Hand-over after the visit to the sculpture studio

The studio shows kinetic animal pieces in woods and galleries. It wants a robotic woodpecker with two heads, a male and a female, that lives on a tree trunk. It should listen for a pileated woodpecker's drumming, answer with one head, then put that head down and answer with the other. The public stands close, so the workings should be on view. Expect two a year.

What they need:
- It sits on a birch trunk 112 mm across. The tree may not be nailed, screwed or scarred. From one trunk to the next, the bark at the strike point varies by 4 mm either way.
- Heads are near life size, 80 to 110 mm from bill tip to back of skull. Both must hit the same spot, within 5 mm.
- It really knocks on the bark, at about 15 strikes a second, in rolls of up to 3 seconds. Allow for 12 N at the bill tip.
- Changing heads takes no more than 1.5 seconds.
- In every pose it stays within 280 mm high, 200 mm out from the bark and 160 mm wide, trunk and its fixing aside.
- It weighs no more than 0.9 kg, as one person fits it at arm's length.
- It runs for three hours on a charge, with a roll every few minutes.
- It works outdoors in sun and damp air on dry days, and is taken in before rain.
- It is left alone in dry woodland. A short circuit or a jammed drive must not start a fire.

The studio has a bench drill, hand tools and a soldering iron, and does its own repairs. Parts that wear or fail should be ones it can buy or change with those tools.

Our shop has the usual spread for one-off machines: machining, sheet metal, welding, woodwork, several kinds of 3D printing, small castings and mouldings through suppliers, finishing, and an electronics bench.

---

**What a knock asks of the machine**

Three motions are needed: each head goes up and down, and the raised one strikes 15 times a second. The 12 N blow sizes the structure. The bill tip stands about 93 mm above its neck pivot, so a blow puts 12 N × 93 mm = 1.1 N m on the neck.

The blow also tries to peel the robot off the trunk. It acts 95 mm above the fixing, and the robot's own weight hangs outward.

**Holding on without hurting the tree**

A 20 mm webbing strap with a side-release buckle passes through a slot in the base. Two EPDM saddles, cut to a 56 mm radius, meet the bark. At 100 N of tension, both strap ends together pull the base inward with about 2 × 100 × sin 40° = 129 N. About the lower saddle, 24 mm under the strap, that holds 3.1 N m. Blow and weight together ask about 1.9 N m.

**Two heads, one spot**

The heads are 30 mm wide. On parallel necks they would either strike side by side or collide when both are down. I turn the neck axes 17.5° each way, so that the linkages open in a V. A raised head comes to the middle plane; a lowered one has its seat about 34 mm to the side. Each neck is twisted so that its raised head faces the trunk squarely.

The price is that only one head may be up at a time, and only the controller sees to that.

**Why the servos sit away from the necks**

A servo directly on each neck pivot would be simplest. Two standard servos back to back measure 2 × (37.5 + 4) = 83 mm over their horns, but the pivots are 45 mm apart. So the servos go 77 mm down the V, where there is room, and drive the necks through four-bar links: crank 21 mm, pushrod 80 mm, neck lever 24 mm.

With a head raised, the rod acts 20.5 mm from the neck pivot and 18.7 mm from the servo shaft. A blow gives 1.12 N m / 20.5 mm = 55 N in the rod and 1.0 N m at the servo. I choose a high-torque digital servo with steel gears, rated 1 N m and 3 N m stalled. The rating has no margin over the blow; the stall torque has three times.

The crank turns 91° between down and up. At 240°/s that is 0.4 s per head.

**What makes it drum**

The servo could peck by itself, but at 15 Hz it has 33 ms per stroke, or 8° of crank with no time to reverse, and its gears would reverse under load 30 times a second. An eccentric with a connecting link gives a fixed stroke, which jams if the bark stands closer than planned.

I let a whirling weight shake the whole frame about a hinge on the base. The stroke ends wherever the bark is. A brass slug of 26 g on a 21 mm radius pulls with 0.026 × 0.021 × 94² = 4.8 N at 15 Hz. Its shaft is 109 mm from the hinge, so the moment is 0.52 N m. The frame's own weight holds it down with about 0.4 N m, so each turn can lift it.

The frame falls back on an M6 rest screw, whose 14 mm brass foot lands on a polyurethane buffer of 12 × 4 mm. Buffer stiffness sets the bounce; I expect 12 to 18 strikes a second, to be tested.

The drive is a 37 mm gearmotor, 6.3:1, rated 0.045 N m at 1,300 rpm. Lifting the slug takes 0.0054 N m, which leaves 0.04 N m × 2π = 0.25 J a turn for blows and losses. Its speed is held down to about 900 rpm.

**Meeting each trunk's bark**

At rest the raised bill is 2.6 mm off the bark. To drum, the servo leans it in to about 1 mm. A trimmer on the controller shifts that lean by 3° either way: 0.0524 × 93 mm = 4.9 mm at the bill. The rest screw sets the frame itself, with one key from above.

Stops between frame and base limit the rocking to −3° and +6°. At −3° the whirling arm still passes the cells by more than 4 mm.

**Frame, links and heads**

For two a year, I print base, frame, necks, pushrods, cranks and weight arm in ASA, which stands sunlight. A milled aluminium frame would be stiffer, but it is heavier, and its splayed seats need many set-ups. The frame, necks and links are printed solid, with layers along their length. Bearing seats are reamed.

The pushrod steps 16 mm sideways between neck and crank, so the force bends it. It is deepest at the bend furthest off the line of force. I estimate 25 MPa there with a servo stalled while its head is up. Stalled with the head down, it puts 3 N m / 10.7 mm = 280 N in the rod and about 44 MPa in that bend. At the lowest end of its range, with the neck 6° further down, that grows to 3 N m / 7.2 mm = 415 N and about 65 MPa, more than ASA stands. The bend must be made deeper or the servo's torque limited, and then tested.

The heads are hollow resin prints, painted green, 94 mm long. Resin shows the bill's grooves and the brows.

**Pivots that survive 15 blows a second**

Plastic eyes would wear on steel pins. Every pivot is a 4 mm shoulder screw in a bronze bush, bonded so that it does not strain the print. The pushrod's pins are overhung, so each runs in one 6.7 mm bush and stands 4.5 mm deep in a steel sleeve. The nut clamps that sleeve, not plastic.

Bushes, sleeves, hub, weight and foot are turned from bar. Saddles, buffer, microphone foam and cell tabs are cut by laser.

**Power that is safe in a wood**

Twelve AAA nickel-metal hydride cells give 14.4 V and 0.8 Ah, and weigh 144 g. AA cells would last longer but add about 180 g, which uses up the mass margin. Lithium is lighter, but I do not want it unattended among dry leaves.

A fast 4 A fuse sits directly behind the plus lug, and the lugs are potted. A short across bare links or tabs would bypass the fuse, so each carries a glued cover, milled from 0.3 mm glass-epoxy sheet. The covers lie on the metal only and leave the cells' vents free. The driver board blocks a reversed pack and switches everything off when the pack stays under about 12 V. A Hall switch counts turns of the weight, and the motor's supply ends 0.3 s after the last pulse, so a jam cannot cook it while the controller works.

The servos get their 6 V for 10 s at most, and then none for a minute. An answer with both heads takes 2 × 3 s + 4 × 0.4 s = 7.6 s. A jammed servo draws 6 V × 2.8 A = 17 W, or 170 J in 10 s, which warms its 60 g by about 4 K on average; its winding gets hotter. If it stays jammed and is tried again after every rest, that makes 170 J / 70 s = 2.4 W, which its 60 cm² of case shed at about 40 K above the air. A watchdog must restart a hung controller with servos and gearmotor off; the design has none yet.

**Wires past a whirling weight**

Two boards hang on the base, clear of the shaken frame. The battery band clamps the battery pair and the braid between the boards, so that no pull reaches lugs or plugs. The servo leads cross from frame to base in open loops. A clip and three cable ties keep them out of the arm's 34.5 mm sweep. Every lead has a keyed plug.

**Building and mending it**

Inserts, saddles, buffer and microphone go on the base. The frame gets its bonded nuts and bushes, rest screw, gearmotor, rotor, servos and then the linkages. Two screws hinge it to the base. Pack, band and boards follow, and the strap last.

Servos, gearmotor and screws are bought and come off with hand tools. The battery pack comes off whole, but its cells are spot welded and glued together, so the studio cannot change a single one. A worn bush must be bonded anew with a gauge pin through its pivot.

**Check against the brief**

- **Trunk and bark:** met for the 112 mm trunk, and nothing enters the tree. Whether the bill marks the bark in time is to be tested. The lean covers 4.9 mm either way against 4 mm; the linkages' clearance at its inner end is to be tested too.
- **Heads:** size met, 94 mm. Male and female share one shape, and only the shade of green tells them apart; whether that is enough is still to be asked of the studio.
- **Same spot:** met. One head stands on spacers and strikes 2.5 mm higher; at the end of the trim the tips are about 3 mm apart.
- **15 strikes a second in 3 s rolls:** to be tested. It depends on the buffer and on how the trunk gives.
- **12 N blow:** to be tested for life. Every blow goes through the servo's gears at their full rating.
- **Head change:** 0.8 s by calculation against 1.5 s, to be tested under load.
- **Size:** met without the guard, to be checked with it. About 240 mm high, 180 mm out, and 143 mm wide with both heads down.
- **Mass:** estimated at 0.7 kg; solid prints may bring it near 0.8 kg. Within 0.9 kg without the guard, which may use up the rest: to be weighed with it.
- **Three hours:** to be tested. The pack allows 0.27 A on average, and the servos' holding current is the unknown; it flows for at most 10 s in every 70 s.
- **Fire safety:** fuse and cut-off are in place against a short beyond the fuse, covers against one across the cells, the Hall switch against a blocked shaker and the time limit against a jammed servo; to be tested with a short, a blocked shaker and a jammed servo. The servo's 17 W pass the fuses, and so do the 4.8 A × 12 / 14.4 = 4 A of a blocked gearmotor, so there only the controller guards against fire. Both supplies need a timer that cuts them off without it, which is not in the model yet. Whether the servos' gears hold the heads without current is to be tested too.
- **Weather:** ASA suits sun and damp air. The boards get an acrylic varnish, with plugs, switch and trimmer masked; to be tested with dew. There is no housing, so rain is excluded.
- **Listening:** the microphone is there; telling the bird from other knocks is to be tested.
- **Workings on view:** met. Missed for the safety of a public that stands close: nothing keeps a visitor's fingers out of the whirling arm and the links, where a stalled servo puts up to 415 N in the rod. They need a clear guard, carried by the base so that it does not weigh down the drumming frame, with openings through which necks and heads can swing, and to be worked out within the 17 mm of width and roughly 0.1 kg still free.
- **Repairs:** met for servos, gearmotor and screws; missed for the welded battery pack, which we must supply ready-made. Will the studio accept a spare pack from us, which it can change by hand? If it soldered its own, the fuse and the insulation would depend on that work. Bushes and buffer are our own parts and bonded in, so a set of spares and the gauge pin come with each machine; changing them takes more care. A new servo needs our plug on its lead, so a spare one comes with the plug fitted.

The model below still lacks the guard. It also lacks the independent timer, the watchdog and a pushrod that stands a stalled servo. I will not release it until these are settled and the studio has agreed to spare packs and to the heads' colours.

design.py (build123d, millimetres) builds the pieces and their assembly, and ends with product, the parts list, where each made piece names the folder of its shop programs. Its other words: bodies: what moves as one, the first standing still; joins: how the copies of a body hold; joints: a tree, each at 0 in the pose drawn; after: joints that move first; holds_by: the pair that keeps a setting, or hand, or load; flexible: thin and springy; stops: copies that meet at the end of a range; loops: pins that close a linkage; cables: drawn only; order: each copy with the way it comes from, and how far; show: about six seconds of the product at work; stands: false if it is held, hung or bolted down; mounted: what a wall, door or bench holds; prop: only held or worked on; bends: pressed aside as the other moves; in_place: wound, tied or threaded where it sits; yearly: how many are made in a year; spec: the ratings, loads, sizes and flows of such a product; drives: what moves each axis; tools: tool points with their payload. Part 1 of 3:

FILE: design.py
"""The Woodiest: a two-headed robotic woodpecker that is strapped to a tree.

Two servos raise one head or the other through four-bar links. The links are splayed, so that the lowered heads lie side by
side and the raised ones strike the same spot. A gearmotor under the frame whirls a brass weight; the frame bounces on its
rest screw, about its hinge on the base, and the raised beak drums on the bark.
"""
import functools
import math

from build123d import *


NEAR, FAR = -1, 1

# Trunk and strap; the bark is at x = 0
TRUNK_R, TRUNK_H = 56, 275
TRUNK_FORK = [(190, 0), (215, 1), (240, 4), (258, 10), (TRUNK_H, 22)]  # height, and how far the branch stands out
STRAP_Z, STRAP_W, STRAP_T, STRAP_SAG = 121, 20, 1.2, 4  # 20 mm webbing
BUCKLE_W, BUCKLE_T, BUCKLE_BAR_R, BUCKLE_TURN = 26, 10, 1.5, 10
PLUG_BAR_Y, BUCKLE_SEAM_Y, SOCKET_BAR_Y = -14, -5, 32
STRAP_TAIL = [(1, -12, 6, 58), (1, -12, -4, 54), (1, -11, -14, 62), (0, -9, -24, 88), (1, -7, -34, 112), (2, -3, -44, 112), (2.5, 4, -54, 100), (3.5, 13, -64, 86)]  # from the plug's bar, and its turn

# Base; its origin is on the bark, at the middle of the strap
HINGE_X, HINGE_Z, KNUCKLE_R = 21, 19, 6.5
BASE_HALF, BASE_TOP, CHEEK_T = 14, 14, 4
SLOT_X, SLOT_W, SLOT_H, SLOT_R, SLOT_BEND_Y = 6.5, 3, 22, 3, 11.5
BACK_X, PAD_T = 2.5, 8
WING_Y, WING_T = 17.5, 3.5
POST_D, PILOT_D, PILOT_DEPTH = 6, 1.8, 7.5
MIC_AT, MIC_D, MIC_T, MIC_SLIT, BOOT_D, BOOT_T, BOOT_TIGHT, SCREEN_T = (25, -7.5), 6, 2.7, 2, 8.5, 4, 0.4, 3
KEEL_H = 4  # keys the battery pack

# Frame; its origin is on the hinge, x runs down the slope
SLOPE, ROCK, BOUNCE = 36, (-3, 6), -1.5  # from stop to stop; how far the frame sinks as it drums
EAR_T = 7.2
BEAM_R = 2.4
BEAM = [(0, 18.4, 6, -4.6, 5.6), (32, 18.5, 6, -2.5, 8.5), (66, 28.5, 7.5, -2, 9.5), (84, 26, 10, -1, 12.5), (87, 25.5, 10.5, 1.5, 13.5), (97, 24, 11, 1.5, 15.5)]  # x, y, width, underside, top
BRIDGE, SPINE_X, DECK = (8.5, 26), (24.5, 60), (-2.5, 6.5)
YOKE = [(0, 82, 98, -2, 7), (6, 82, 98, -2, 7), (14, 82, 103, -1, 12), (24, 76, 103, 1, 12)]  # ties the two servo cradles together: y, x from and to, underside, top
HEEL_X, HEEL_Z, HEEL_T, SOLE_X, SOLE_Z = 9.5, -17, 5.4, 19, -4.6  # a heel and a sole under each beam meet the base's stop blocks
REST_X, REST_D, REST_L, REST_HEAD_ROOM = 18, 6, 30, 11.2  # a quarter turn of the rest screw moves the beak 1 mm
REST_NUT_AF, REST_NUT_T, REST_NUT_COLLAR, REST_NUT_SUNK, REST_GUIDE_D = 10, 5.2, 1.8, 4, 6.2  # an M6 lock nut in the deck keeps the setting, so one key from above makes it
REST_FOOT_D, REST_FOOT_T, REST_FOOT_FLOOR, REST_FOOT_EDGE = 14, 5, 1.5, 0.4  # the rest screw's foot covers the whole buffer
BUFFER_D, BUFFER_T, BUFFER_SUNK = 12, 4, 1.5  # about 170 N/mm, for 12 to 18 bounces a second; it takes the foot's sideways move in shear
LEAD_CLIP_X, LEAD_CLIP_D, LEAD_PITCH, LEAD_SLIT = 91, 2.5, 5, 1.5  # it grips each servo lead, whose wires are pressed in through the slit
HALL_GROOVE, HALL_GROOVE_SIZE = [(88.5, -34), (82.5, -31), (74, -23), (65, -12), (57, -5.5)], (1.6, 2.2)  # the Hall lead is pressed in and bedded in adhesive, under the face of the plate
PIVOT_AT, SPLAY, PIVOT_BOSS_R, SPINE_T = (34, 22.5, 3), 17.5, 6.8, 12.5

# Pivots: one pin size and one head for all; y of a side counts outward from the face of its pivot boss
LINK_T, NECK_T, PIN_D, PIN_PLAY, PIN_HEAD_D, PIN_HEAD_T = 6.5, 8.5, 4, 0.04, 7, 1.8
ROD_PIN, HINGE_PIN, NECK_PIN, ROD_THREAD, PIN_THREAD, NECK_THREAD, HEAD_ROOM = 12, 6, 16, 7, 8, 4, 7.6
NUT_T, NUT_WALL = 2.4, 2  # a nut in a slot of the spine takes each neck's screw
BUSH_D, BUSH_PLAY, BUSH_L, BUSH_LEAD, BUSH_EDGE, FLANGE_D, FLANGE_T, END_PLAY = 6, 0.06, 3.2, 0.3, 0.15, 8, 0.6, 0.25  # bonded, so that no eye is strained
BUSH_RING = (0.8, 0.8, 0.15)  # from the flange, width and depth of a groove that keys the adhesive
INSERT_D, INSERT_L, HINGE_INSERT_L, M3_CLEAR, M3_HEAD_ROOM, LEAD_IN = 4, 6, 10, 3.4, 6.2, 0.4
LONG_BUSH_L, BUSH_PROUD, ROD_PLAY = 6.7, 0.2, 0.2  # a pushrod's pin is overhung, and runs in one bush through the whole link
SLEEVE_HOLE = 3.1  # the pin stands in a steel sleeve of the pushrod, and its nut clamps only steel
SLEEVE_PILOT = ROD_PIN - LONG_BUSH_L - FLANGE_T - ROD_PLAY
EAR_Y = BASE_HALF + FLANGE_T + END_PLAY
NECK_SLOT = NECK_T + 2 * (FLANGE_T + END_PLAY)
NECK_OUT = -LINK_T - END_PLAY - FLANGE_T
NECK_IN = NECK_OUT - NECK_T
ROD_LIFT = 2 * FLANGE_T + ROD_PLAY  # from a link's face to its pushrod

# Four-bar links; neck angles count from the frame's normal
LEVER, CRANK, ROD, SHAFT_X, SHAFT_Z = 24, 21, 80, 77, 4
# To drum, the servo leans the beak in to 1 mm from the bark. A trimmer on the controller sets that lean for each tree, 3 degrees (5 mm) either way
STRIKING, RAISED, LOWERED, LOWEST = -34, -33, 41, 47
NECK_ANGLE = {NEAR: LOWERED, FAR: RAISED}
ROD_W, ROD_T, ROD_EYE_R, ROD_STEP, NUT_AF, NUT_SUNK = 10.5, 9, 6.3, (25, 47), 5.5, 3.4
ROD_BACK, ROD_BEND_R = [(23, 7), (43, 10.5)], 12  # x and depth at each bend: deepest where it is furthest off the line of force, so that it stands a stalled servo
SLEEVE_L = ROD_T - NUT_SUNK
CRANK_R, CRANK_TIP_R, CRANK_SUNK = 14, 6.5, 2.25
NECK_W, KNEE, KNEE_SIZE, KNEE_LEAN = 9, (0, -11.5, 39.5), (15, 11.5), 28

# Head seat, as it stands with the neck raised
SEAT_AT, SEAT_TILT, SEAT_SCREWS = (59.6, 0, 212.4), 9, (-4.5, 4.5)
SEAT_T, SEAT_W, SEAT_ENDS, BLOCK_X, BLOCK_Y, BLOCK_H = 10, 10, (-9, 8), (15, 27), 5, 14
SPACER_D, SPACER_T, SPACER_SUNK = 6, 3, 0.5

# Head: x, half width, underside, crown, widest line, fullness above it
HEAD = [(-57, 1.2, 1.2, 5.6, 3.4, 2.4), (-55.5, 1.7, 0.6, 6.8, 3.5, 2.2), (-48, 2.7, 0.4, 9, 4.2, 1.9), (-40, 3.6, 0.3, 11.2, 5, 1.7),
        (-28, 5, 1.7, 13.8, 6.2, 1.7), (-16, 6.4, 2.4, 15.8, 7.2, 1.7), (-9, 7.4, 1.2, 16.7, 7.6, 1.8), (-4, 8.4, 0.3, 17.2, 8, 2),
        (-1.5, 9.2, 0, 20, 9, 2.2), (1, 10.2, -0.4, 24.3, 10.5, 2.4), (4.5, 11.6, -1, 28.2, 12.5, 2.6), (10, 13.3, -1.7, 29.8, 14, 2.5),
        (15, 14.6, -2, 32.4, 15, 2.3), (21, 15.2, -1.7, 33.8, 16, 2.2), (27, 14.4, 0, 33.2, 17, 2.2), (32, 11.8, 4.5, 31, 18.5, 2.2),
        (35.3, 8, 9.5, 28, 19.5, 2.1), (36.8, 4, 15, 24.5, 20, 2), (37.2, 1, 19, 21.2, 20.1, 2)]
HEAD_HOLLOW, DRAINS, HEAD_NUT_D = ((23, 0, 17), (11, 11.5, 13.5)), (19.5, 25), 4.4
HOLLOWS = [(8.2, 19, 4.7, 3.2), (21.5, 12, 3.4, 1.6), (-10.5, 5.3, 3, 0.8), (-4, 12.5, 2, 0.6)]  # eye, ear, jaw and nostril: x, z, ball radius, depth
GROOVES = [[(-56, 3.4), (-42, 4.6), (-28, 6), (-13, 7.7), (1, 9), (10, 8.6), (18, 9)], [(-47, 6.6), (-38, 8.7), (-28, 11), (-17, 13), (-7, 14.3)],
           [(17, 5.5), (22.5, 7.8), (27, 11.3), (30, 15.5), (31.5, 20)]]
GROOVE_R = 0.7
BROW, BROW_R, BROW_H = [(1, 14.5), (2.4, 20), (6, 24.3), (11, 25.6), (17, 25)], 3, 0.3  # a ridge over each eye

# Standard servo; its origin is under the shaft, on the bottom of the case
SERVO_L, SERVO_W, SERVO_H, SERVO_NOSE, SERVO_Y = 40.5, 20, 35.5, 10, -39.5
LUG_L, LUG_W, LUG_Z, LUG_T, LUG_PITCH = 54, 18, 26.5, 2.5, (48, 10)
SPLINE_D, SPLINE_TEETH, SPLINE_L = 5.9, 25, 3.5  # 25T spline
HORN_Z, HORN_D, HORN_T, HORN_PILOT, HORN_HOLE_R, HORN_CLOCK = 37.5, 24, 4, (8.8, 1.5), 9.5, 90
SERVO_MID = SERVO_L / 2 - SERVO_NOSE
LUG_HOLES = [(SERVO_MID + i * LUG_PITCH[0] / 2, j * LUG_PITCH[1] / 2) for i in (-1, 1) for j in (-1, 1)]
CASE_SCREWS = [(SERVO_MID + i * 17.6, j * 7.4) for i in (-1, 1) for j in (-1, 1)]
CRADLE_T, CRADLE_R, CRADLE_GAP, TRAY_W = 8, 5, 0.3, 15
TRAY = [(1, 2, 4), (1 + TRAY_W, 6, 0)]  # depth behind the lugs, thickness, and how much further it runs under the inner post
CRANK_Y = SERVO_Y + HORN_Z + HORN_T
ROD_JOG = CRANK_Y + LINK_T - NECK_OUT

# Shaker: 37 mm gearmotor with six M3 on a 31 mm circle, and a 6 mm D-shaft 7 mm off centre, midway between two of them
MOTOR_AT, PLATE_Y, PLATE_T = (95, -37), -14, 6
RIBS, RIB_H = [((52, -1.5), (62, -12), (70, -25), (81, -37)), ((86.5, 2), (86, -8), (89, -16), (95, -26))], 2.5  # along both edges of the motor plate
GEARBOX_D, GEARBOX_L, CAN_D, CAN_L, END_CAP_L = 37, 17, 32.5, 18, 5
MOTOR_PCD, MOTOR_SCREWS, OFFSET, OFFSET_ANGLE, BOSS_D = 31, (90, 150, 210, 270), 7, 336, 12  # the screws count from the offset
SHAFT_D, SHAFT_FLAT, SHAFT_L, SHAFT_THREAD, TERMINAL_R, TERMINAL_ANGLE = 6, 2.5, 21, 6, 12, 130
HUB_D, HUB_T, HUB_GAP, HUB_HOLE_R, HUB_EDGE, MAGNET_D, MAGNET_T, MAGNET_SUNK = 19, 7, 1, 6.3, 0.3, 4, 2, 2.3
THROW, ARM_T, ARM_R, ARM_HUB_R, WEIGHT_D, WEIGHT_T, WEIGHT_EDGE, WEIGHT_ANGLE, GLUE = 21, 11.5, 13.5, 11, 21, 9, 0.4, 260, 0.1
WEIGHT_THREAD, WEIGHT_DRILL, SUNK_HEAD_D = 6.3, 7.1, 6.72  # a countersunk M3 holds the weight from behind
HALL_R, HALL_SIZE, HALL_ANGLE = 11.5, (1.6, 4.1, 3), 132  # it stands with its legs toward the plate

# Battery: twelve AAA cells in three staggered columns
CELL_D, CELL_L, CELL_PITCH, CELL_Y, PACK_X, PACK_Z = 10.5, 44.5, 10.6, -28.5, 13.2, -33.25
TAB_T, TAB_W, TAB_PLUS_D, TAB_MINUS_D, TAB_LUG = 0.3, 3, 4.6, 8.6, 8.2  # nickel-plated steel strip
COVER_W, COVER_T = 8.8, 0.3  # glass-epoxy sheet on every link and tab, where a short would bypass the fuse
SOLDER_HOLE, SOLDER_X = 1.2, 6.8  # the wire is hooked through its lug, clear of the can, and soldered
POTTING_W, POTTING_T, POTTING_END = 4.6, 4, 9.2  # clear epoxy covers each lug and its joint, and bonds them to the cell
BAND_Y, BAND_W, BAND_T = -11.5, 10, 1.4
FUSE_D, FUSE_L = 3, 11  # bonded to the first cell, straight behind the plus lug
CELL_CAP = 1.2
CELLS = [(PACK_X + column * CELL_PITCH * math.cos(math.pi / 6), PACK_Z - (row + column % 2 / 2) * CELL_PITCH) for column in range(3) for row in range(4)]
FOOT_Z = PACK_Z + CELL_D / 2

# Boards; places on a board are as seen from its component side
BOARD_T, BOARD_HOLE = 1.6, 2.7
DRIVER_SIZE, DRIVER_AT, DRIVER_TILT = (35, 44), (16.6, -32.5, -8), 3.5
DRIVER_HOLES, DRIVER_REST = [(12, 7.5), (-1, -8)], (13.5, -14.5)
DRIVER_PLUGS = {"battery": (10, -7.3, 270), "motor": (4, 3, 270), "link": (-10, 1, 90)}  # x, y and turn; the battery plug's latch faces the free edge
CONTROL_SIZE, CONTROL_AT, CONTROL_TILT = (42, 38), (35.5, 24, -40), 22
CONTROL_HOLES, CONTROL_REST = [(17.5, 15.5), (17.5, -15.5), (-17.5, -15.5), (-17.5, 15.5)], (-2, -4)
CONTROL_PLUGS = {"near servo": (-14, 7, 0), "far servo": (-8.5, 14.5, 0), "hall": (1.5, 15.9, 0), "microphone": (9.8, 15.9, 0), "link": (-8.8, -13.9, 0)}
POWER_WIRE, SERVO_WIRE, SENSOR_WIRE, LAY = 1.6, 1.25, 0.8, 14  # silicone wire; one twist is LAY diameters long
PAIR_R, BRAID_R, LEAD_R = POWER_WIRE, 1.7, 1.3  # of the battery pair, the braid and a servo lead, where they are gripped

# Three miniature cable ties keep the servo leads out of the weight's sweep
TIE_W, TIE_T, TIE_HEAD, TIE_ROOM, TIE_BAR = 1.8, 0.9, (3.2, 2.6), 0.4, 3
PLATE_TIE_AT = (67.4, -30.5, 65)  # x and z on the motor plate's back edge, and the slope of that edge


def polar(r, angle):
    return r * math.cos(math.radians(angle)), r * math.sin(math.radians(angle))


def valley(a, b, r):
    """A round of radius r that lies against two cells, to the right of the way from the first to the second."""
    (x0, z0), (x, z) = CELLS[a], CELLS[b]
    dx, dz = polar(CELL_D / 2 + r, math.degrees(math.atan2(z - z0, x - x0) - math.acos(CELL_PITCH / (CELL_D + 2 * r))))
    return x0 + dx, z0 + dz, r


# The band clamps the battery pair and the braid in the two valleys under the pack, which takes their pull off lugs and plugs
PAIR_SEAT, BRAID_SEAT = valley(3, 7, PAIR_R), valley(7, 11, BRAID_R)
BAND_ROUND = [(*CELLS[3], CELL_D / 2), PAIR_SEAT, (*CELLS[7], CELL_D / 2), BRAID_SEAT, (*CELLS[11], CELL_D / 2), (*CELLS[8], CELL_D / 2),
              (30.5, -26, 3), (PACK_X - CELL_D / 2 + 2, -25, 2)]
BASE = Pos(0, 0, STRAP_Z)
HINGE = Pos(HINGE_X, 0, HINGE_Z) * Rot(0, SLOPE, 0)
FRAME = BASE * HINGE
PIVOT = {side: Pos(PIVOT_AT[0], side * PIVOT_AT[1], PIVOT_AT[2]) * Rot(0, 0, side * SPLAY) for side in (NEAR, FAR)}
SEAT = (FRAME * PIVOT[FAR] * Rot(0, RAISED, 0)).inverse() * Pos(SEAT_AT) * Rot(0, SEAT_TILT, 0)  # in the far neck
SHAKER_AT = tuple(a + b for a, b in zip(MOTOR_AT, polar(OFFSET, OFFSET_ANGLE)))
MOTOR_HOLES = [tuple(a + b for a, b in zip(MOTOR_AT, polar(MOTOR_PCD / 2, OFFSET_ANGLE + angle))) for angle in MOTOR_SCREWS]
HALL = Pos(SHAKER_AT[0], PLATE_Y + PLATE_T, SHAKER_AT[1]) * Rot(0, -HALL_ANGLE, 0) * Rot(-90, 0, 0) * Pos(HALL_R, 0, 0)
DRIVER = Pos(DRIVER_AT) * Rot(0, DRIVER_TILT, 0) * Rot(90, 0, 0)
CONTROL = Pos(CONTROL_AT) * Rot(0, CONTROL_TILT, 0) * Rot(-90, 0, 180)
LEAD_CLIP = Plane.YZ.shift_origin((0, 0, YOKE[0][4] + LEAD_CLIP_D / 2 + 0.5)).offset(LEAD_CLIP_X).location
# Each tie lies on an edge of what holds it, with X outward and Z along the leads; the leads' places in it are the near servo's, then the far one's
PLATE_TIE = Pos(PLATE_TIE_AT[0], PLATE_Y + PLATE_T / 2, PLATE_TIE_AT[1]) * Rot(0, 90 + PLATE_TIE_AT[2], 0)
BAND_TIE = Pos(CELLS[9][0] + CELL_D / 2 + BAND_T, BAND_Y + BAND_W / 2, CELLS[9][1] - CELL_PITCH / 2)
BOARD_TIE = CONTROL * Plane((-CONTROL_SIZE[0] / 2, CONTROL_HOLES[3][1], BOARD_T / 2), (-1, 0, 0), (0, 1, 0)).location
PLATE_LEADS = [(LEAD_R, LEAD_R + 0.05), (LEAD_R, -LEAD_R - 0.05)]
BAND_LEADS = [(LEAD_R, -0.9), (LEAD_R, -3.6)]
BOARD_LEADS = [(LEAD_R, -1), (-1.2, -BOARD_T / 2 - LEAD_R)]
REST_TIP = DECK[1] + 0.3 - REST_L
REST_FOOT_Z = REST_TIP - REST_FOOT_FLOOR
STRAP = Pos(SLOT_X, 0, 0) * Rot(0, 0, BUCKLE_TURN) * Rot(0, STRAP_SAG, 0)
BUCKLE = Pos(-TRUNK_R, 0, (SLOT_X + 2 * TRUNK_R + BUCKLE_T / 2) * math.tan(math.radians(STRAP_SAG))) * Rot(0, 0, BUCKLE_TURN) * Pos(-TRUNK_R - BUCKLE_T / 2, 0, 0)


def at_y(y, within=Location()):
    """The plane square to Y at y, with X to the right and Z up; its normal is -Y."""
    return Plane(within * Plane.XZ.offset(-y).location)


def at_z(z, within=Location()):
    return Plane(within * Pos(0, 0, z))


def xz(place):
    return place.position.X, place.position.Z


def discs(plane, d, *centres):
    with BuildSketch(plane) as sketch:
        with Locations(*centres or [(0, 0)]):
            Circle(d / 2)
    return sketch.sketch


def oblong(plane, width, height, radius=0, centre=(0, 0)):
    with BuildSketch(plane) as sketch:
        with Locations(centre):
            RectangleRounded(width, height, radius) if radius else Rectangle(width, height)
    return sketch.sketch


def hexagon(plane, across_flats, centre=(0, 0), turn=0):
    with BuildSketch(plane) as sketch:
        with Locations(centre):
            RegularPolygon(across_flats / 2, 6, major_radius=False, rotation=turn)
    return sketch.sketch


def wrap(plane, wheels, grow=0.0):
    """What a taut band encloses that runs anticlockwise round the wheels (x, y, radius), grown outward."""
    normals = [math.degrees(math.atan2(b[1] - a[1], b[0] - a[0]) - math.acos((a[2] - b[2]) / math.dist(a[:2], b[:2]))) for a, b in zip(wheels, wheels[1:] + wheels[:1])]

    def rim(wheel, angle):
        return Vector(wheel[:2]) + Vector(polar(wheel[2] + grow, angle))

    with BuildSketch(plane) as sketch:
        with BuildLine():
            for k, wheel in enumerate(wheels):
                come, go = normals[k - 1], normals[k]
                ThreePointArc(rim(wheel, come), rim(wheel, come + (go - come) % 360 / 2), rim(wheel, go))
                Line(rim(wheel, go), rim(wheels[(k + 1) % len(wheels)], go))
        make_face()
    return sketch.sketch


def half_section(*points):
    """A closed outline of (radius, z), to be revolved about Z."""
    with BuildSketch(Plane.XZ) as sketch:
        with BuildLine():
            Polyline(*points, close=True)
        make_face()
    return sketch.sketch


def bores(plane, d, depth, *centres):
    """Holes with a lead-in, which enter at the plane and run along its normal, or against it."""
    r = d / 2
    with BuildPart() as hole:
        revolve(half_section((0, 0), (r + LEAD_IN, 0), (r, math.copysign(LEAD_IN, depth)), (r, depth), (0, depth)), Axis.Z)
    return [plane.location * Pos(*centre) * hole.part for centre in centres or [(0, 0)]]


def soft_slab(sketch, amount, radius):
    """An extrusion whose two rims are rounded."""
    with BuildPart() as slab:
        extrude(sketch, amount=amount)
        ends = slab.faces().sort_by(Axis((0, 0, 0), sketch.faces()[0].normal_at()))
        fillet(ends[0].edges() + ends[-1].edges(), radius)
    return slab.part


# ---------------------------------------------------------------- base and frame

def make_base():
    seat = REST_FOOT_Z - BUFFER_T + BUFFER_SUNK
    lowest, highest = (HINGE * Rot(0, -end, 0) for end in ROCK)
    mic_face = WING_Y + WING_T
    driver_posts = [xz(DRIVER * Pos(*at)) for at in (*DRIVER_HOLES, DRIVER_REST)]
    control_posts = [xz(CONTROL * Pos(*at)) for at in (*CONTROL_HOLES[:2], CONTROL_REST)]
    with BuildPart() as base:
        with BuildSketch(at_y(BASE_HALF)):
            with BuildLine():
                Polyline((BACK_X, FOOT_Z), (33, FOOT_Z), (33, -22), *[xz(HINGE * Pos(x, 0, seat + up)) for x, up in ((30.5, 2.7), (26, 0), (9.7, 0))],
                         (15, 6), (HINGE_X + 2, BASE_TOP), (HINGE_X - KNUCKLE_R + 1, HINGE_Z), (HINGE_X - KNUCKLE_R - 1.5, BASE_TOP), (BACK_X, BASE_TOP), close=True)
            make_face()
            with Locations((HINGE_X, HINGE_Z)):
                Circle(KNUCKLE_R)
        extrude(amount=2 * BASE_HALF)
        fillet(base.edges().filter_by(Axis.X).group_by(Axis.Z)[-1], 1.2)
        # Stop blocks: the frame's soles land on their tops before the weight can reach the cells, and its heels meet their backs
        with BuildSketch(at_y(0), mode=Mode.PRIVATE) as block:
            with BuildLine():
                Polyline(xz(highest * Pos(HEEL_X, 0, -37)), xz(HINGE * Pos(23, 0, -37)), xz(HINGE * Pos(23, 0, -11)), xz(lowest * Pos(SOLE_X, 0, SOLE_Z)),
                         xz(lowest * Pos(HEEL_X + 3.5, 0, SOLE_Z)), xz(highest * Pos(HEEL_X, 0, SOLE_Z - 4)), close=True)
            make_face()
        for y in (-BASE_HALF, mic_face):
            extrude(Pos(0, y, 0) * block.sketch, amount=mic_face - BASE_HALF, dir=(0, -1, 0))
        # Keel between the pack's two top cells
        keel = oblong(at_y(BASE_HALF), CELL_PITCH * 1.3, KEEL_H, 0, (CELLS[4][0], FOOT_Z - KEEL_H / 2))
        extrude(keel - discs(at_y(BASE_HALF), CELL_D + 2 * GLUE, CELLS[0], CELLS[8]), amount=2 * BASE_HALF)
        # Cheek and posts for the driver board
        extrude(wrap(at_y(-BASE_HALF), [(13, -12, 2), (*driver_posts[2], POST_D / 2 + 0.5), (*driver_posts[0], POST_D / 2 + 0.5), (13, 0, 2)]), amount=-CHEEK_T)
        extrude(discs(at_y(-BASE_HALF), POST_D, *driver_posts), amount=-BASE_HALF - DRIVER_AT[1])
        add(bores(at_y(DRIVER_AT[1]), PILOT_D, -PILOT_DEPTH, *driver_posts[:2]), mode=Mode.SUBTRACT)
        # Wing and posts for the controller board
        extrude(oblong(at_y(BASE_HALF), 14, 11, 2, (19, -21)), amount=BASE_HALF - WING_Y)
        extrude(wrap(at_y(WING_Y), [(*control_posts[1], 4), (*control_posts[2], 4), (*control_posts[0], 4), (14, -18, 3)]), amount=-WING_T)
        extrude(discs(at_y(mic_face), POST_D, *control_posts), amount=mic_face - CONTROL_AT[1])
        add(bores(at_y(CONTROL_AT[1]), PILOT_D, PILOT_DEPTH, *control_posts[:2]), mode=Mode.SUBTRACT)
        # Far cheek and microphone pocket, with a slit through which the finished lead is laid in
        extrude(wrap(at_y(BASE_HALF), [(13, -12, 2), (23, -16, 2), (*driver_posts[0], POST_D / 2 + 0.5), (13, 0, 2)]), amount=CHEEK_T)
        extrude(discs(at_y(mic_face), BOOT_D + 4.5, MIC_AT), amount=mic_face - BASE_HALF + CHEEK_T)
        add(bores(at_y(mic_face), BOOT_D, SCREEN_T + BOOT_T, MIC_AT), mode=Mode.SUBTRACT)
        slit = oblong(at_y(mic_face, Pos(MIC_AT[0], 0, MIC_AT[1]) * Rot(0, SLOPE, 0)), BOOT_D, MIC_SLIT, 0, (BOOT_D / 2, 0))
        extrude(discs(at_y(mic_face), MIC_D, MIC_AT) + slit, amount=mic_face - BASE_HALF + CHEEK_T, mode=Mode.SUBTRACT)
        # Slot for 20 mm webbing, with rounded mouths
        with BuildSketch(at_z(-SLOT_H / 2)):
            with Locations((SLOT_X + SLOT_W, 0)):
                Rectangle(SLOT_W + SLOT_R, 2 * BASE_HALF + 2, align=(Align.MAX, Align.CENTER))
            with Locations((SLOT_X - SLOT_R, 0)):
                SlotCenterToCenter(2 * SLOT_BEND_Y, 2 * SLOT_R, rotation=90, mode=Mode.SUBTRACT)
        extrude(amount=SLOT_H, mode=Mode.SUBTRACT)
        # Tunnel for the battery band
        extrude(wrap(at_y(BAND_Y - 0.5), BAND_ROUND, 2.2) - wrap(at_y(BAND_Y - 0.5), BAND_ROUND), amount=-BAND_W - 1, mode=Mode.SUBTRACT)
        add(bores(at_z(seat, HINGE), BUFFER_D + 2 * GLUE, -BUFFER_SUNK, (REST_X, 0)), mode=Mode.SUBTRACT)
        for side in (NEAR, FAR):
            add(bores(at_y(side * BASE_HALF), INSERT_D, side * (HINGE_INSERT_L + 2), (HINGE_X, HINGE_Z)), mode=Mode.SUBTRACT)
    return base.part


def make_frame():
    far, deck_t = PIVOT[FAR], DECK[1] - DECK[0]
    lugs = at_y(SERVO_Y + LUG_Z, far * Pos(SHAFT_X, 0, SHAFT_Z))
    with BuildPart() as frame:
        # The far half: ear, beam, pivot boss and servo cradle
        add(soft_slab(discs(at_y(EAR_Y), 2 * KNUCKLE_R), -EAR_T, 1))
        loft([oblong(Plane.YZ.offset(x), width, top - under, BEAM_R, (y, (top + under) / 2)) for x, y, width, under, top in BEAM], ruled=True)
        with BuildSketch(at_y(BEAM[0][1])) as heel:
            Polygon((-3, -1), (3, HEEL_Z), (HEEL_X, HEEL_Z), (HEEL_X, SOLE_Z), (SOLE_X, SOLE_Z), (SOLE_X + 3, 0), align=None)
            fillet([v for v in heel.vertices() if v.Y < -2 and v.X < SOLE_X - 1], 1.5)
        extrude(amount=HEEL_T / 2, both=True)
        add(soft_slab(discs(at_y(0, far), 2 * PIVOT_BOSS_R), LINK_T, 1))
        for x in (LUG_HOLES[0][0], LUG_HOLES[2][0]):
            with BuildSketch(lugs, mode=Mode.PRIVATE) as post:
                with Locations((x, -LUG_PITCH[1] / 2 - 1), (x, LUG_PITCH[1] / 2 + 1)):
                    Circle(CRADLE_R)
                with Locations((x, 0)):
                    Rectangle(2 * CRADLE_R - 2, LUG_PITCH[1])
                fillet([v for v in post.vertices() if abs(v.Y) < LUG_PITCH[1] / 2], 3)
            add(soft_slab(post.sketch, CRADLE_T, 1))
        # The yoke takes the blows' twist off the beam, and a tray that thickens inward carries the outer post
        loft([oblong(at_y(y), x1 - x0, top - under, BEAM_R, ((x0 + x1) / 2, (top + under) / 2)) for y, x0, x1, under, top in YOKE], ruled=True)
        loft([oblong(lugs.offset(y), LUG_PITCH[0] + 3 + root, 2 * t, 1.5, (SERVO_MID - root / 2, -SERVO_W / 2 - CRADLE_GAP)) for y, t, root in TRAY], ruled=True)
        extrude(oblong(lugs, SERVO_L + 2 * CRADLE_GAP, 2 * SERVO_W, 0, (SERVO_MID, SERVO_W / 2 - CRADLE_GAP)), amount=LUG_Z + CRADLE_GAP, mode=Mode.SUBTRACT)
        extrude(oblong(lugs, LUG_L + 1, 2 * SERVO_W, 0, (SERVO_MID, 0)), amount=-2 * LUG_T, mode=Mode.SUBTRACT)
        mirror(about=Plane.XZ)
        # Bridge, spine between the necks, and the servo leads' clip
        extrude(oblong(at_y(BEAM[0][1]), BRIDGE[1] - BRIDGE[0], deck_t, 1.5, (sum(BRIDGE) / 2, sum(DECK) / 2)), amount=2 * BEAM[0][1])
        extrude(oblong(at_y(12), SPINE_X[1] - SPINE_X[0], SPINE_T, 3, (sum(SPINE_X) / 2, PIVOT_AT[2])), amount=24)
        clip, leads = Plane(LEAD_CLIP), [(side * LEAD_PITCH / 2, 0) for side in (NEAR, FAR)]
        with BuildSketch(clip):
            RectangleRounded(LEAD_PITCH + LEAD_CLIP_D + 4, LEAD_CLIP_D + 3.5, 1.5)
            with Locations(*leads):
                Circle(LEAD_CLIP_D / 2, mode=Mode.SUBTRACT)
                Rectangle(LEAD_SLIT, 2 * LEAD_CLIP_D, align=(Align.CENTER, Align.MIN), mode=Mode.SUBTRACT)
        extrude(amount=2.5, both=True)
        # Motor plate, with two ribs, a lug for each screw, a block for the Hall switch, a groove for its lead and a slot for a tie
        with BuildSketch(at_y(PLATE_Y)):
            with BuildLine():
                Polyline((77.5, -43), MOTOR_AT, (100, -18))
                Spline((100, -18), (92, -12), (89, -6), (91, 1))
                Polyline((91, 1), (91, 6), (45, 6), (45, -2))
                Spline((45, -2), (56, -8), (63, -20), (77.5, -43))
            make_face()
            with Locations(MOTOR_AT):
                Circle(GEARBOX_D / 2)
            with Locations(*MOTOR_HOLES):
                Circle(5)
        extrude(amount=-PLATE_T)
        for rib in RIBS:
            with BuildSketch(at_y(PLATE_Y + RIB_H), mode=Mode.PRIVATE) as strut:
                SlotArc(Edge.make_spline([Vector(at) for at in rib]), 2 * RIB_H + 0.5)
            add(soft_slab(strut.sketch, 2 * RIB_H, RIB_H - 0.5))
        extrude(discs(at_y(PLATE_Y), GEARBOX_D + 1, MOTOR_AT), amount=RIB_H + 1, mode=Mode.SUBTRACT)
        extrude(oblong(Plane(HALL), 4, 6, 1, (HALL_SIZE[0] / 2 + 2, 0)), amount=6.5)
        with BuildSketch(at_y(PLATE_Y + PLATE_T)):
            SlotArc(Edge.make_spline([Vector(at) for at in (xz(HALL), *HALL_GROOVE)]), HALL_GROOVE_SIZE[0])
        extrude(amount=HALL_GROOVE_SIZE[1], mode=Mode.SUBTRACT)
        reach = TIE_BAR + TIE_T + TIE_ROOM
        slot = oblong(Plane(PLATE_TIE), 2 * reach, 4 * PLATE_T) - oblong(Plane(PLATE_TIE), TIE_BAR, PLATE_T, 0, (-TIE_BAR / 2, 0))
        extrude(slot, amount=(TIE_W + TIE_ROOM) / 2, both=True, mode=Mode.SUBTRACT)
        add(bores(at_y(PLATE_Y), BOSS_D + 0.3, -PLATE_T, SHAKER_AT), mode=Mode.SUBTRACT)
        extrude(discs(at_y(PLATE_Y), M3_CLEAR, *MOTOR_HOLES), amount=-PLATE_T, mode=Mode.SUBTRACT)
        extrude(discs(at_y(PLATE_Y + PLATE_T), M3_HEAD_ROOM, *MOTOR_HOLES), amount=2, mode=Mode.SUBTRACT)
        # The rest screw's thrust presses its lock nut against the roof of the pocket
        extrude(hexagon(at_z(DECK[0]), REST_NUT_AF + 2 * GLUE, (REST_X, 0), 30), amount=REST_NUT_SUNK, mode=Mode.SUBTRACT)
        add(bores(at_z(DECK[1] - 1), REST_GUIDE_D, -deck_t, (REST_X, 0)), mode=Mode.SUBTRACT)
        extrude(discs(at_z(DECK[1] - 1), REST_HEAD_ROOM, (REST_X, 0)), amount=2, mode=Mode.SUBTRACT)
        for side in (NEAR, FAR):
            # Slot in which the neck swings, and its pivot's bores
            with BuildSketch(at_y(-side * LINK_T, PIVOT[side])):
                Polygon((-7.5, -9), (13, -9), (13, 2), (20, 9), (-13, 9), (-7.5, 0), align=None)
            extrude(amount=side * NECK_SLOT, mode=Mode.SUBTRACT)
            wall, head = -side * (LINK_T + NECK_SLOT), LINK_T + NECK_SLOT + NUT_WALL - NECK_PIN + 0.4
            with Locations(PIVOT[side] * Pos(3.5, wall, SPINE_T / 2) * Rot(45, 0, 0)):
                Box(33, 2 * LEAD_IN, 2 * LEAD_IN, mode=Mode.SUBTRACT)
            extrude(discs(at_y(side * 2, PIVOT[side]), HEAD_ROOM), amount=side * (2 + head), mode=Mode.SUBTRACT)
            add(bores(at_y(-side * head, PIVOT[side]), PIN_D, side * LINK_T) + bores(at_y(wall, PIVOT[side]), PIN_D, side * NUT_WALL), mode=Mode.SUBTRACT)
            # The pivot's nut slides up its slot from below; the screw's shoulder lies in both walls and bears on it
            nut = at_y(wall - side * (NUT_WALL - GLUE), PIVOT[side])
            slot = hexagon(nut, NUT_AF + 2 * GLUE, turn=30) + oblong(nut, NUT_AF + 2 * GLUE, SPINE_T, 0, (0, -SPINE_T / 2))
            extrude(slot, amount=side * (NUT_T + 2 * GLUE), mode=Mode.SUBTRACT)
            extrude(discs(nut, M3_CLEAR), amount=side * (NECK_THREAD + 1.5), mode=Mode.SUBTRACT)
            add(bores(at_y(side * EAR_Y), BUSH_D, -side * EAR_T), mode=Mode.SUBTRACT)
            extrude(discs(at_y(side * (BASE_HALF + HINGE_PIN - 0.6)), HEAD_ROOM), amount=-side * EAR_T, mode=Mode.SUBTRACT)
            # Inserts for a standard servo, 48 x 10
            seat = at_y(side * (SERVO_Y + LUG_Z), PIVOT[side] * Pos(SHAFT_X, 0, SHAFT_Z))
            add(bores(seat, INSERT_D, side * (INSERT_L + 1), *LUG_HOLES), mode=Mode.SUBTRACT)
    return frame.part


def flanged_bush(length):
    r, outer, flange, lead = PIN_D / 2, (BUSH_D - BUSH_PLAY) / 2, FLANGE_D / 2, BUSH_LEAD
    with BuildPart() as bush:
        revolve(half_section((r, FLANGE_T - lead), (r + lead, FLANGE_T), (flange, FLANGE_T), (flange, 0), (outer, 0),
                             (outer, BUSH_EDGE - length), (outer - BUSH_EDGE, -length), (r + lead, -length), (r, lead - length)), Axis.Z)
        ring = at_z(-BUSH_RING[0])
        extrude(discs(ring, FLANGE_D) - discs(ring, 2 * (outer - BUSH_RING[2])), amount=-BUSH_RING[1], mode=Mode.SUBTRACT)
    return bush.part


def make_bush():
    return flanged_bush(BUSH_L)


def make_long_bush():
    return flanged_bush(LONG_BUSH_L)


def make_pin_sleeve():
    """Its bore pilots the shoulder of a 4 mm shoulder screw, which stands on its floor."""
    r, outer, flange, floor, hole = PIN_D / 2, (BUSH_D - BUSH_PLAY) / 2, FLANGE_D / 2, FLANGE_T - SLEEVE_PILOT, SLEEVE_HOLE / 2
    with BuildPart() as sleeve:
        revolve(half_section((hole, floor), (r, floor), (r, FLANGE_T - BUSH_LEAD), (r + BUSH_LEAD, FLANGE_T), (flange, FLANGE_T), (flange, 0), (outer, 0),
                             (outer, BUSH_EDGE - SLEEVE_L), (outer - BUSH_EDGE, -SLEEVE_L), (hole, -SLEEVE_L)), Axis.Z)
        ring = at_z(-BUSH_RING[0])
        extrude(discs(ring, FLANGE_D) - discs(ring, 2 * (outer - BUSH_RING[2])), amount=-BUSH_RING[1], mode=Mode.SUBTRACT)
    return sleeve.part


def make_bark_pad():
    with BuildPart() as pad:
        with BuildSketch():
            Rectangle(2 * BACK_X, 2 * BASE_HALF)
            with Locations((-TRUNK_R, 0)):
                Circle(TRUNK_R, mode=Mode.SUBTRACT)
        extrude(amount=PAD_T)
    return pad.part


def make_rest_foot():
    with BuildPart() as foot:
        extrude(discs(Plane.XY, REST_FOOT_D), amount=REST_FOOT_T)
        chamfer(foot.edges().filter_by(GeomType.CIRCLE), REST_FOOT_EDGE)
        add(bores(at_z(REST_FOOT_T), REST_D + GLUE, REST_FOOT_FLOOR - REST_FOOT_T), mode=Mode.SUBTRACT)
    return foot.part


def make_buffer():
    with BuildPart() as buffer:
        extrude(discs(Plane.XY, BUFFER_D), amount=BUFFER_T)
    return buffer.part


def make_windscreen():
    with BuildPart() as screen:
        extrude(discs(Plane.XY, BOOT_D), amount=SCREEN_T)
    return screen.part


# ---------------------------------------------------------------- links and heads

@functools.cache
def make_far_neck():
    knee = Plane(Pos(KNEE) * Rot(0, KNEE_LEAN, 0))
    block = (BLOCK_X[1] - BLOCK_X[0], SEAT_W, 2, (sum(BLOCK_X) / 2, BLOCK_Y))
    middle, half = (NECK_IN + NECK_OUT) / 2, SEAT_W / 2
    with BuildPart() as neck:
        # Lever with its two eyes
        extrude(oblong(Plane.XY, NECK_W, NECK_T - 0.4, 1.5, (0, middle)), amount=KNEE[2] + 4)
        add(soft_slab(discs(at_y(NECK_OUT), 2 * ROD_EYE_R), NECK_T, 0.8))
        add(soft_slab(discs(at_y(NECK_OUT), 2 * ROD_EYE_R, (0, LEVER)), NECK_T, 0.8))
        # The twisted shank squares the head to the trunk
        nose = [oblong(knee.offset(3 * (1 - math.cos(t))), *(s - 6 * (1 - math.sin(t)) for s in KNEE_SIZE), 1 + 2 * math.sin(t)) for t in (0.05, 0.5, 1, math.pi / 2)]
        top = [oblong(at_z(-0.8, SEAT), *block), oblong(at_z(0, SEAT), block[0] - 1.6, block[1] - 1.6, 1.2, block[3])]
        loft([*nose, oblong(at_z(-BLOCK_H, SEAT), *block), *top], ruled=True)
        # Head seat, stepped in to the middle plane
        with BuildSketch(Plane(SEAT), mode=Mode.PRIVATE) as seat:
            Polygon((SEAT_ENDS[0], -half), (SEAT_ENDS[1], -half), (BLOCK_X[0] + 2, BLOCK_Y - half + 0.5), (BLOCK_X[0] + 6, BLOCK_Y),
                    (BLOCK_X[0] + 2, BLOCK_Y + half - 0.5), (SEAT_ENDS[1], half), (SEAT_ENDS[0], half), align=None)
            fillet(seat.vertices(), 1.5)
        add(soft_slab(seat.sketch, -SEAT_T, 0.9))
        extrude(discs(Plane(SEAT), M3_CLEAR, *[(x, 0) for x in SEAT_SCREWS]), amount=-SEAT_T, mode=Mode.SUBTRACT)
        add(bores(at_y(NECK_OUT), BUSH_D, NECK_T, (0, 0), (0, LEVER)) + bores(at_y(NECK_IN), BUSH_D, -BUSH_L), mode=Mode.SUBTRACT)
        extrude(discs(at_y(NECK_OUT - LONG_BUSH_L + BUSH_PROUD), HEAD_ROOM, (0, LEVER)), amount=NECK_T, mode=Mode.SUBTRACT)
    return neck.part


def make_near_neck():
    with BuildPart() as neck:
        add(make_far_neck())
        # Recesses locate the emerald head's spacers
        extrude(discs(Plane(SEAT), SPACER_D + 0.2, *[(x, 0) for x in SEAT_SCREWS]), amount=-SPACER_SUNK, mode=Mode.SUBTRACT)
        mirror(about=Plane.XZ, mode=Mode.REPLACE)
    return neck.part


def make_pushrod():
    (x0, slim), (x1, deep), sunk = *ROD_BACK, 0.1
    with BuildPart() as rod:
        with BuildSketch(Plane.XZ) as side:
            Polygon((0, sunk), (ROD_STEP[0], sunk), (ROD_STEP[1], ROD_JOG + sunk), (ROD, ROD_JOG + sunk),
                    (ROD, ROD_JOG + ROD_T - sunk), (x1, ROD_JOG + deep), (x0, slim), (0, ROD_T - sunk), align=None)
            fillet(side.vertices().filter_by_position(Axis.X, 1, ROD - 1), ROD_BEND_R)
        extrude(amount=ROD_W / 2, both=True)
        fillet([edge for edge in rod.edges().filter_by_position(Axis.X, 1, ROD - 1) if abs(edge.center().Y) > 1], 1.8)
        for x, z in ((0, 0), (ROD, ROD_JOG)):
            add(soft_slab(discs(at_z(z), 2 * ROD_EYE_R, (x, 0)), ROD_T, 1.4))
            add(bores(at_z(z), BUSH_D, SLEEVE_L, (x, 0)), mode=Mode.SUBTRACT)
            extrude(hexagon(at_z(z + SLEEVE_L), NUT_AF + 0.2, (x, 0)), amount=ROD_T, mode=Mode.SUBTRACT)
    return rod.part


def make_crank():
    with BuildPart() as crank:
        extrude(wrap(Plane.XY, [(0, 0, CRANK_R), (CRANK, 0, CRANK_TIP_R)]), amount=LINK_T)
        fillet(crank.edges().group_by(Axis.Z)[-1], 1.5)
        add(bores(Plane.XY, HORN_PILOT[0] + 0.2, LINK_T) + bores(at_z(LINK_T), BUSH_D, -LINK_T, (CRANK, 0)), mode=Mode.SUBTRACT)
        with Locations((0, 0, LINK_T)):
            with PolarLocations(HORN_HOLE_R, 2, HORN_CLOCK):
                CounterBoreHole(M3_CLEAR / 2, M3_HEAD_ROOM / 2, CRANK_SUNK)
    return crank.part


@functools.cache
def head_rows(count):
    """The head's rows at even steps, on curves that pass through the given ones and never overshoot them."""
    steps = [math.hypot(b[0] - a[0], max(abs(v - u) for u, v in zip(a[1:4], b[1:4]))) for a, b in zip(HEAD, HEAD[1:])]
    rates = [[(v - u) / h for u, v in zip(a, b)] for a, b, h in zip(HEAD, HEAD[1:], steps)]
    slopes = [rates[0], *([2 * p * q / (p + q) if p * q > 0 else 0 for p, q in zip(a, b)] for a, b in zip(rates, rates[1:])), rates[-1]]
    rows = []
    for i in range(count):
        s, k = i * sum(steps) / (count - 1), 0
        while k < len(steps) - 1 and s > steps[k]:
            s, k = s - steps[k], k + 1
        t, h = s / steps[k], steps[k]
        rows.append([(1 + 2 * t) * (1 - t) ** 2 * a + t * (1 - t) ** 2 * h * p + t * t * (3 - 2 * t) * b + t * t * (t - 1) * h * q
                     for a, b, p, q in zip(HEAD[k], HEAD[k + 1], slopes[k], slopes[k + 1])])
    return rows


def head_section(x, half, under, crown, widest, fullness):
    points = []
    for k in range(16):
        across, up = polar(1, k * 22.5 - 90)
        power, high = (fullness, crown - widest) if up > 0 else (2.2, widest - under)
        reach = (abs(across) ** power + abs(up) ** power) ** (-1 / power)
        points.append((x, half * across * reach, widest + high * up * reach))
    return Face(Wire([Edge.make_spline(points, periodic=True, parameters=list(range(17)))]))


def head_side(x, z):
    """How far the head's skin stands from its middle plane at x, z."""
    _, half, under, crown, widest, fullness = min(head_rows(400), key=lambda row: abs(row[0] - x))
    power, high = (fullness, crown - widest) if z > widest else (2.2, widest - under)
    return half * (1 - (abs(z - widest) / high) ** power) ** (1 / power)


def head_bead(side, points, r, lift, end_lift):
    """A round swept along the skin; its middle stands off the skin by the lift, and runs out at both ends."""
    lifts = [end_lift, *[lift] * (len(points) - 2), end_lift]
    path = Edge.make_spline([(x, side * (head_side(x, z) + up), z) for (x, z), up in zip(points, lifts)])
    with BuildPart() as bead:
        sweep(discs(Plane(path @ 0, x_dir=(path % 0).cross(Vector(0, 0, side)), z_dir=path % 0), 2 * r), path)
    return bead.part


@functools.cache
def make_head():
    seat = Plane(Rot(0, SEAT_TILT, 0))
    with BuildPart(mode=Mode.PRIVATE) as hollow:
        Sphere(1)
        scale(by=HEAD_HOLLOW[1])
    with BuildPart() as head:
        loft([head_section(*row) for row in head_rows(44)])
        for side in (NEAR, FAR):
            add(head_bead(side, BROW, BROW_R, BROW_H - BROW_R, -BROW_R - 0.6))
            # The line of the mouth, the ridge of the bill and the crease behind the cheek
            for groove in GROOVES:
                add(head_bead(side, groove, GROOVE_R, 0.05, GROOVE_R + 0.35), mode=Mode.SUBTRACT)
            for x, z, radius, depth in HOLLOWS:
                with Locations((x, side * (head_side(x, z) + radius - depth), z)):
                    Sphere(radius, rotation=(0, 0, side * 90), mode=Mode.SUBTRACT)
        # Flat seat with two bonded nuts
        extrude(oblong(seat, 17, 8, 3.9), amount=4)
        extrude(oblong(seat, 30, 20, 0, (5, 0)), amount=-4, mode=Mode.SUBTRACT)
        add(bores(seat, HEAD_NUT_D + GLUE, INSERT_L + 1.5, *[(x, 0) for x in SEAT_SCREWS]), mode=Mode.SUBTRACT)
        with Locations(HEAD_HOLLOW[0]):
            add(hollow.part, mode=Mode.SUBTRACT)
        extrude(discs(at_z(-4), 3, *[(x, 0) for x in DRAINS]), amount=14, mode=Mode.SUBTRACT)
    return head.part


make_lime_head = make_emerald_head = make_head

# ---------------------------------------------------------------- shaker

def make_weight_arm():
    with BuildPart() as arm:
        extrude(wrap(Plane.XY, [(0, 0, ARM_HUB_R), (THROW, 0, ARM_R)]), amount=ARM_T)
        chamfer(arm.edges().group_by(Axis.Z)[-1], 0.5)
        fillet(arm.edges().group_by(Axis.Z)[0], 1.5)
        add(bores(Plane.XY, WEIGHT_D + 2 * GLUE, WEIGHT_T, (THROW, 0)), mode=Mode.SUBTRACT)
        with Locations((THROW, 0, ARM_T)):
            CounterSinkHole(M3_CLEAR / 2, SUNK_HEAD_D / 2, counter_sink_angle=90)
        # The shaft's end bears on the floor of its bore, and an end screw keeps the rotor on
        add(bores(Plane.XY, SHAFT_D + 0.2, SHAFT_L - PLATE_T - HUB_GAP - HUB_T), mode=Mode.SUBTRACT)
        with Locations((0, -HUB_HOLE_R), (0, 0), (0, HUB_HOLE_R)):
            Hole(M3_CLEAR / 2)
    return arm.part


def make_weight():
    with BuildPart() as weight:
        extrude(discs(Plane.XY, WEIGHT_D), amount=WEIGHT_T)
        chamfer(weight.edges().filter_by(GeomType.CIRCLE), WEIGHT_EDGE)
        thread, floor = WEIGHT_T - WEIGHT_THREAD, WEIGHT_T - WEIGHT_DRILL
        revolve(half_section((0, WEIGHT_T), (1.5, WEIGHT_T), (1.5, thread), (1.25, thread), (1.25, floor), (0, floor - 0.75)), Axis.Z, mode=Mode.SUBTRACT)
    return weight.part


def make_weight_hub():
    across = Plane.YZ.shift_origin((0, 0, HUB_T / 2))
    with BuildPart() as hub:
        extrude(discs(Plane.XY, HUB_D), amount=HUB_T)
        Hole(SHAFT_D / 2)
        chamfer(hub.edges().filter_by(GeomType.CIRCLE), HUB_EDGE)
        with Locations((0, -HUB_HOLE_R), (0, HUB_HOLE_R)):
            Hole(3 / 2)
        extrude(discs(across, 3), amount=HUB_D, mode=Mode.SUBTRACT)
        extrude(discs(across.offset(MAGNET_SUNK - HUB_D / 2), MAGNET_D + GLUE), amount=-2 * MAGNET_T, mode=Mode.SUBTRACT)
    return hub.part


# ---------------------------------------------------------------- battery tabs and boards

def make_cell_link():
    with BuildPart() as link:
        with BuildSketch():
            Circle(TAB_MINUS_D / 2)
            Rectangle(CELL_PITCH, TAB_W, align=(Align.MIN, Align.CENTER))
            with Locations((CELL_PITCH, 0)):
                Circle(TAB_PLUS_D / 2)
        extrude(amount=TAB_T)
    return link.part


def terminal_tab(d):
    with BuildPart() as tab:
        with BuildSketch():
            Circle(d / 2)
            Rectangle(TAB_LUG, TAB_W, align=(Align.MIN, Align.CENTER))
            with Locations((SOLDER_X, 0)):
                Circle(SOLDER_HOLE / 2, mode=Mode.SUBTRACT)
        extrude(amount=TAB_T)
    return tab.part


def make_plus_tab():
    return terminal_tab(TAB_PLUS_D)


def make_minus_tab():
    return terminal_tab(TAB_MINUS_D)


def make_link_cover():
    with BuildPart() as cover:
        extrude(wrap(Plane.XY, [(0, 0, COVER_W / 2), (CELL_PITCH, 0, COVER_W / 2)]), amount=COVER_T)
    return cover.part


def make_plus_cover():
    return make_rod(TAB_PLUS_D, COVER_T)


def make_minus_cover():
    return make_rod(TAB_MINUS_D, COVER_T)


def potting(tab, start, cap):
    """A bead over a lug, from start to beyond its end; the cell's can ends cap under the tab."""
    with BuildPart() as bead:
        add(soft_slab(oblong(at_z(-POTTING_T / 2), POTTING_END - start, POTTING_W, 1.5, ((POTTING_END + start) / 2, 0)), POTTING_T, 1))
        extrude(discs(at_z(-cap), CELL_D), amount=-POTTING_T, mode=Mode.SUBTRACT)
        add(tab, mode=Mode.SUBTRACT)
    return bead.part


def make_plus_potting():
    return potting(make_plus_tab(), TAB_PLUS_D / 2 + 0.2, CELL_CAP)


def make_minus_potting():
    return potting(make_minus_tab(), TAB_MINUS_D / 2 + 0.1, 0)


def bare_board(size, holes):
    with BuildPart() as board:
        extrude(oblong(Plane.XY, *size), amount=BOARD_T)
        with Locations(*holes):
            Hole(BOARD_HOLE / 2)
    return board.part


def make_driver_board():
    return bare_board(DRIVER_SIZE, DRIVER_HOLES)


def make_controller_board():
    return bare_board(CONTROL_SIZE, CONTROL_HOLES)


# ---------------------------------------------------------------- bought units

def spline_teeth(plane, grow=0.0):
    with BuildSketch(plane) as sketch:
        Polygon(*[polar(SPLINE_D / 2 + grow - 0.3 * (k % 2), k * 180 / SPLINE_TEETH) for k in range(2 * SPLINE_TEETH)], align=None)
    return sketch.sketch


def make_servo_case():
    middle = (SERVO_MID, 0)
    with BuildPart() as case:
        add(soft_slab(oblong(Plane.XY, SERVO_L, SERVO_W, 1.5, middle), SERVO_H - 2, 0.6))
        for z in (4, 22):
            extrude(oblong(at_z(z), SERVO_L + 2, SERVO_W + 2, 0, middle) - oblong(at_z(z), SERVO_L - 0.6, SERVO_W - 0.6, 1.2, middle), amount=0.3, mode=Mode.SUBTRACT)
        extrude(oblong(at_z(LUG_Z), LUG_L, LUG_W, 1.5, middle), amount=LUG_T)
        extrude(oblong(at_z(LUG_Z + LUG_T), LUG_L - 4, 1.4, 0, middle), amount=1.6)
        extrude(wrap(at_z(SERVO_H - 2), [(0, 0, 9), (19, 0, 7)]), amount=2)
        extrude(discs(at_z(SERVO_H), 13), amount=1.5)
        extrude(oblong(at_z(2), 4, 7, 0.8, (-SERVO_NOSE - 1, 0)), amount=4)
        extrude(discs(at_z(LUG_Z), 4.2, *LUG_HOLES), amount=LUG_T, mode=Mode.SUBTRACT)
        extrude(discs(Plane.XY, 4.3, *CASE_SCREWS), amount=1.8, mode=Mode.SUBTRACT)
        extrude(discs(Plane.XY, 2, *CASE_SCREWS), amount=24, mode=Mode.SUBTRACT)
        extrude(discs(at_z(SERVO_H - 6), 6.05), amount=8, mode=Mode.SUBTRACT)
    return case.part


def make_servo_output():
    with BuildPart() as output:
        extrude(discs(at_z(SERVO_H - 6), 6), amount=HORN_Z - SERVO_H + 5.8)
        extrude(spline_teeth(at_z(HORN_Z - 0.2)), amount=SPLINE_L + 0.2)
        extrude(discs(at_z(HORN_Z + SPLINE_L), 3), amount=-8, mode=Mode.SUBTRACT)
    return output.part


def make_servo_horn():
    with BuildPart() as horn:
        extrude(discs(Plane.XY, HORN_D), amount=HORN_T)
        extrude(discs(at_z(HORN_T), HORN_PILOT[0]), amount=HORN_PILOT[1])
        extrude(spline_teeth(Plane.XY, 0.02), amount=SPLINE_L, mode=Mode.SUBTRACT)
        Hole(M3_CLEAR / 2)
        with PolarLocations(HORN_HOLE_R, 2, HORN_CLOCK):
            Hole(3 / 2)
    return horn.part


GEARBOX_HOLES = [polar(MOTOR_PCD / 2, 30 + 60 * k) for k in range(6)]


def make_gearbox():
    with BuildPart() as gearbox:
        r = GEARBOX_D / 2
        revolve(half_section((0, 0), (r - 0.5, 0), (r, -0.5), (r, 3.3 - GEARBOX_L), (r - 0.6, 3.3 - GEARBOX_L), (r - 0.6, 2.7 - GEARBOX_L),
                             (r, 2.7 - GEARBOX_L), (r, 0.5 - GEARBOX_L), (r - 0.5, -GEARBOX_L), (0, -GEARBOX_L)), Axis.Z)
        extrude(discs(Plane.XY, BOSS_D, (OFFSET, 0)), amount=PLATE_T)
        extrude(discs(at_z(-6), SHAFT_D + 0.02, (OFFSET, 0)), amount=6 + PLATE_T, mode=Mode.SUBTRACT)
        extrude(discs(Plane.XY, 3, *GEARBOX_HOLES), amount=-6, mode=Mode.SUBTRACT)
    return gearbox.part


def make_motor_can():
    with BuildPart() as can:
        extrude(discs(at_z(-GEARBOX_L), CAN_D), amount=-CAN_L)
    return can.part


def make_motor_end_cap():
    with BuildPart() as cap:
        extrude(discs(Plane.XY, CAN_D + 0.5), amount=-END_CAP_L)
        fillet(cap.edges().sort_by(Axis.Z)[0], 0.8)
        with PolarLocations(CAN_D / 2, 4, 32):
            Box(2.4, 3.5, 2 * END_CAP_L, mode=Mode.SUBTRACT)
        extrude(discs(at_z(-END_CAP_L), 10), amount=-2)
        with Locations((0, 0, -END_CAP_L - 1.5)):
            with PolarLocations(TERMINAL_R, 2):
                Box(0.5, 2.8, 3)
    return cap.part


def make_motor_shaft():
    with BuildPart() as shaft:
        extrude(discs(at_z(-6), SHAFT_D - 0.02), amount=6 + SHAFT_L)
        chamfer(shaft.edges().sort_by(Axis.Z)[-1], 0.3)
        extrude(oblong(at_z(PLATE_T + 0.5), 2, SHAFT_D, 0, (SHAFT_FLAT + 1, 0)), amount=SHAFT_L, mode=Mode.SUBTRACT)
        extrude(discs(at_z(SHAFT_L), 3), amount=-SHAFT_THREAD, mode=Mode.SUBTRACT)
    return shaft.part


def make_hall_switch():
    with BuildPart() as hall:
        extrude(oblong(at_z(HUB_GAP + (HUB_T - HALL_SIZE[2]) / 2), *HALL_SIZE[:2]), amount=HALL_SIZE[2])
    return hall.part


def make_rod(d, length):
    """A plain round from z = 0 up: magnet, microphone capsule."""
    with BuildPart() as rod:
        extrude(discs(Plane.XY, d), amount=length)
    return rod.part


def make_ring(outer, bore, length):
    """A plain ring from z = 0 up, or down: spacer, insert."""
    with BuildPart() as ring:
        extrude(discs(Plane.XY, outer), amount=length)
        Hole(bore / 2)
    return ring.part


def make_microphone_boot():
    r = (BOOT_D + BOOT_TIGHT) / 2
    with BuildPart() as boot:
        revolve(half_section((2, 0), (r, 0), (r, BOOT_T), (MIC_D / 2, BOOT_T), (MIC_D / 2, BOOT_T - MIC_T), (2, BOOT_T - MIC_T)), Axis.Z)
    return boot.part


def make_cell():
    r = CELL_D / 2
    with BuildPart() as cell:
        revolve(half_section((0, 0), (r - 0.4, 0), (r, 0.5), (r, CELL_L - CELL_CAP - 0.5), (r - 0.4, CELL_L - CELL_CAP), (1.85, CELL_L - CELL_CAP), (1.85, CELL_L), (0, CELL_L)), Axis.Z)
    return cell.part


def make_pack_fuse():
    """With the sleeve that covers it and its two soldered joints."""
    with BuildPart() as fuse:
        add(soft_slab(discs(Plane.XY, FUSE_D), FUSE_L, 0.6))
    return fuse.part


def make_battery_band():
    with BuildPart() as band:
        extrude(wrap(at_y(BAND_Y), BAND_ROUND, BAND_T) - wrap(at_y(BAND_Y), BAND_ROUND), amount=-BAND_W)
    return band.part
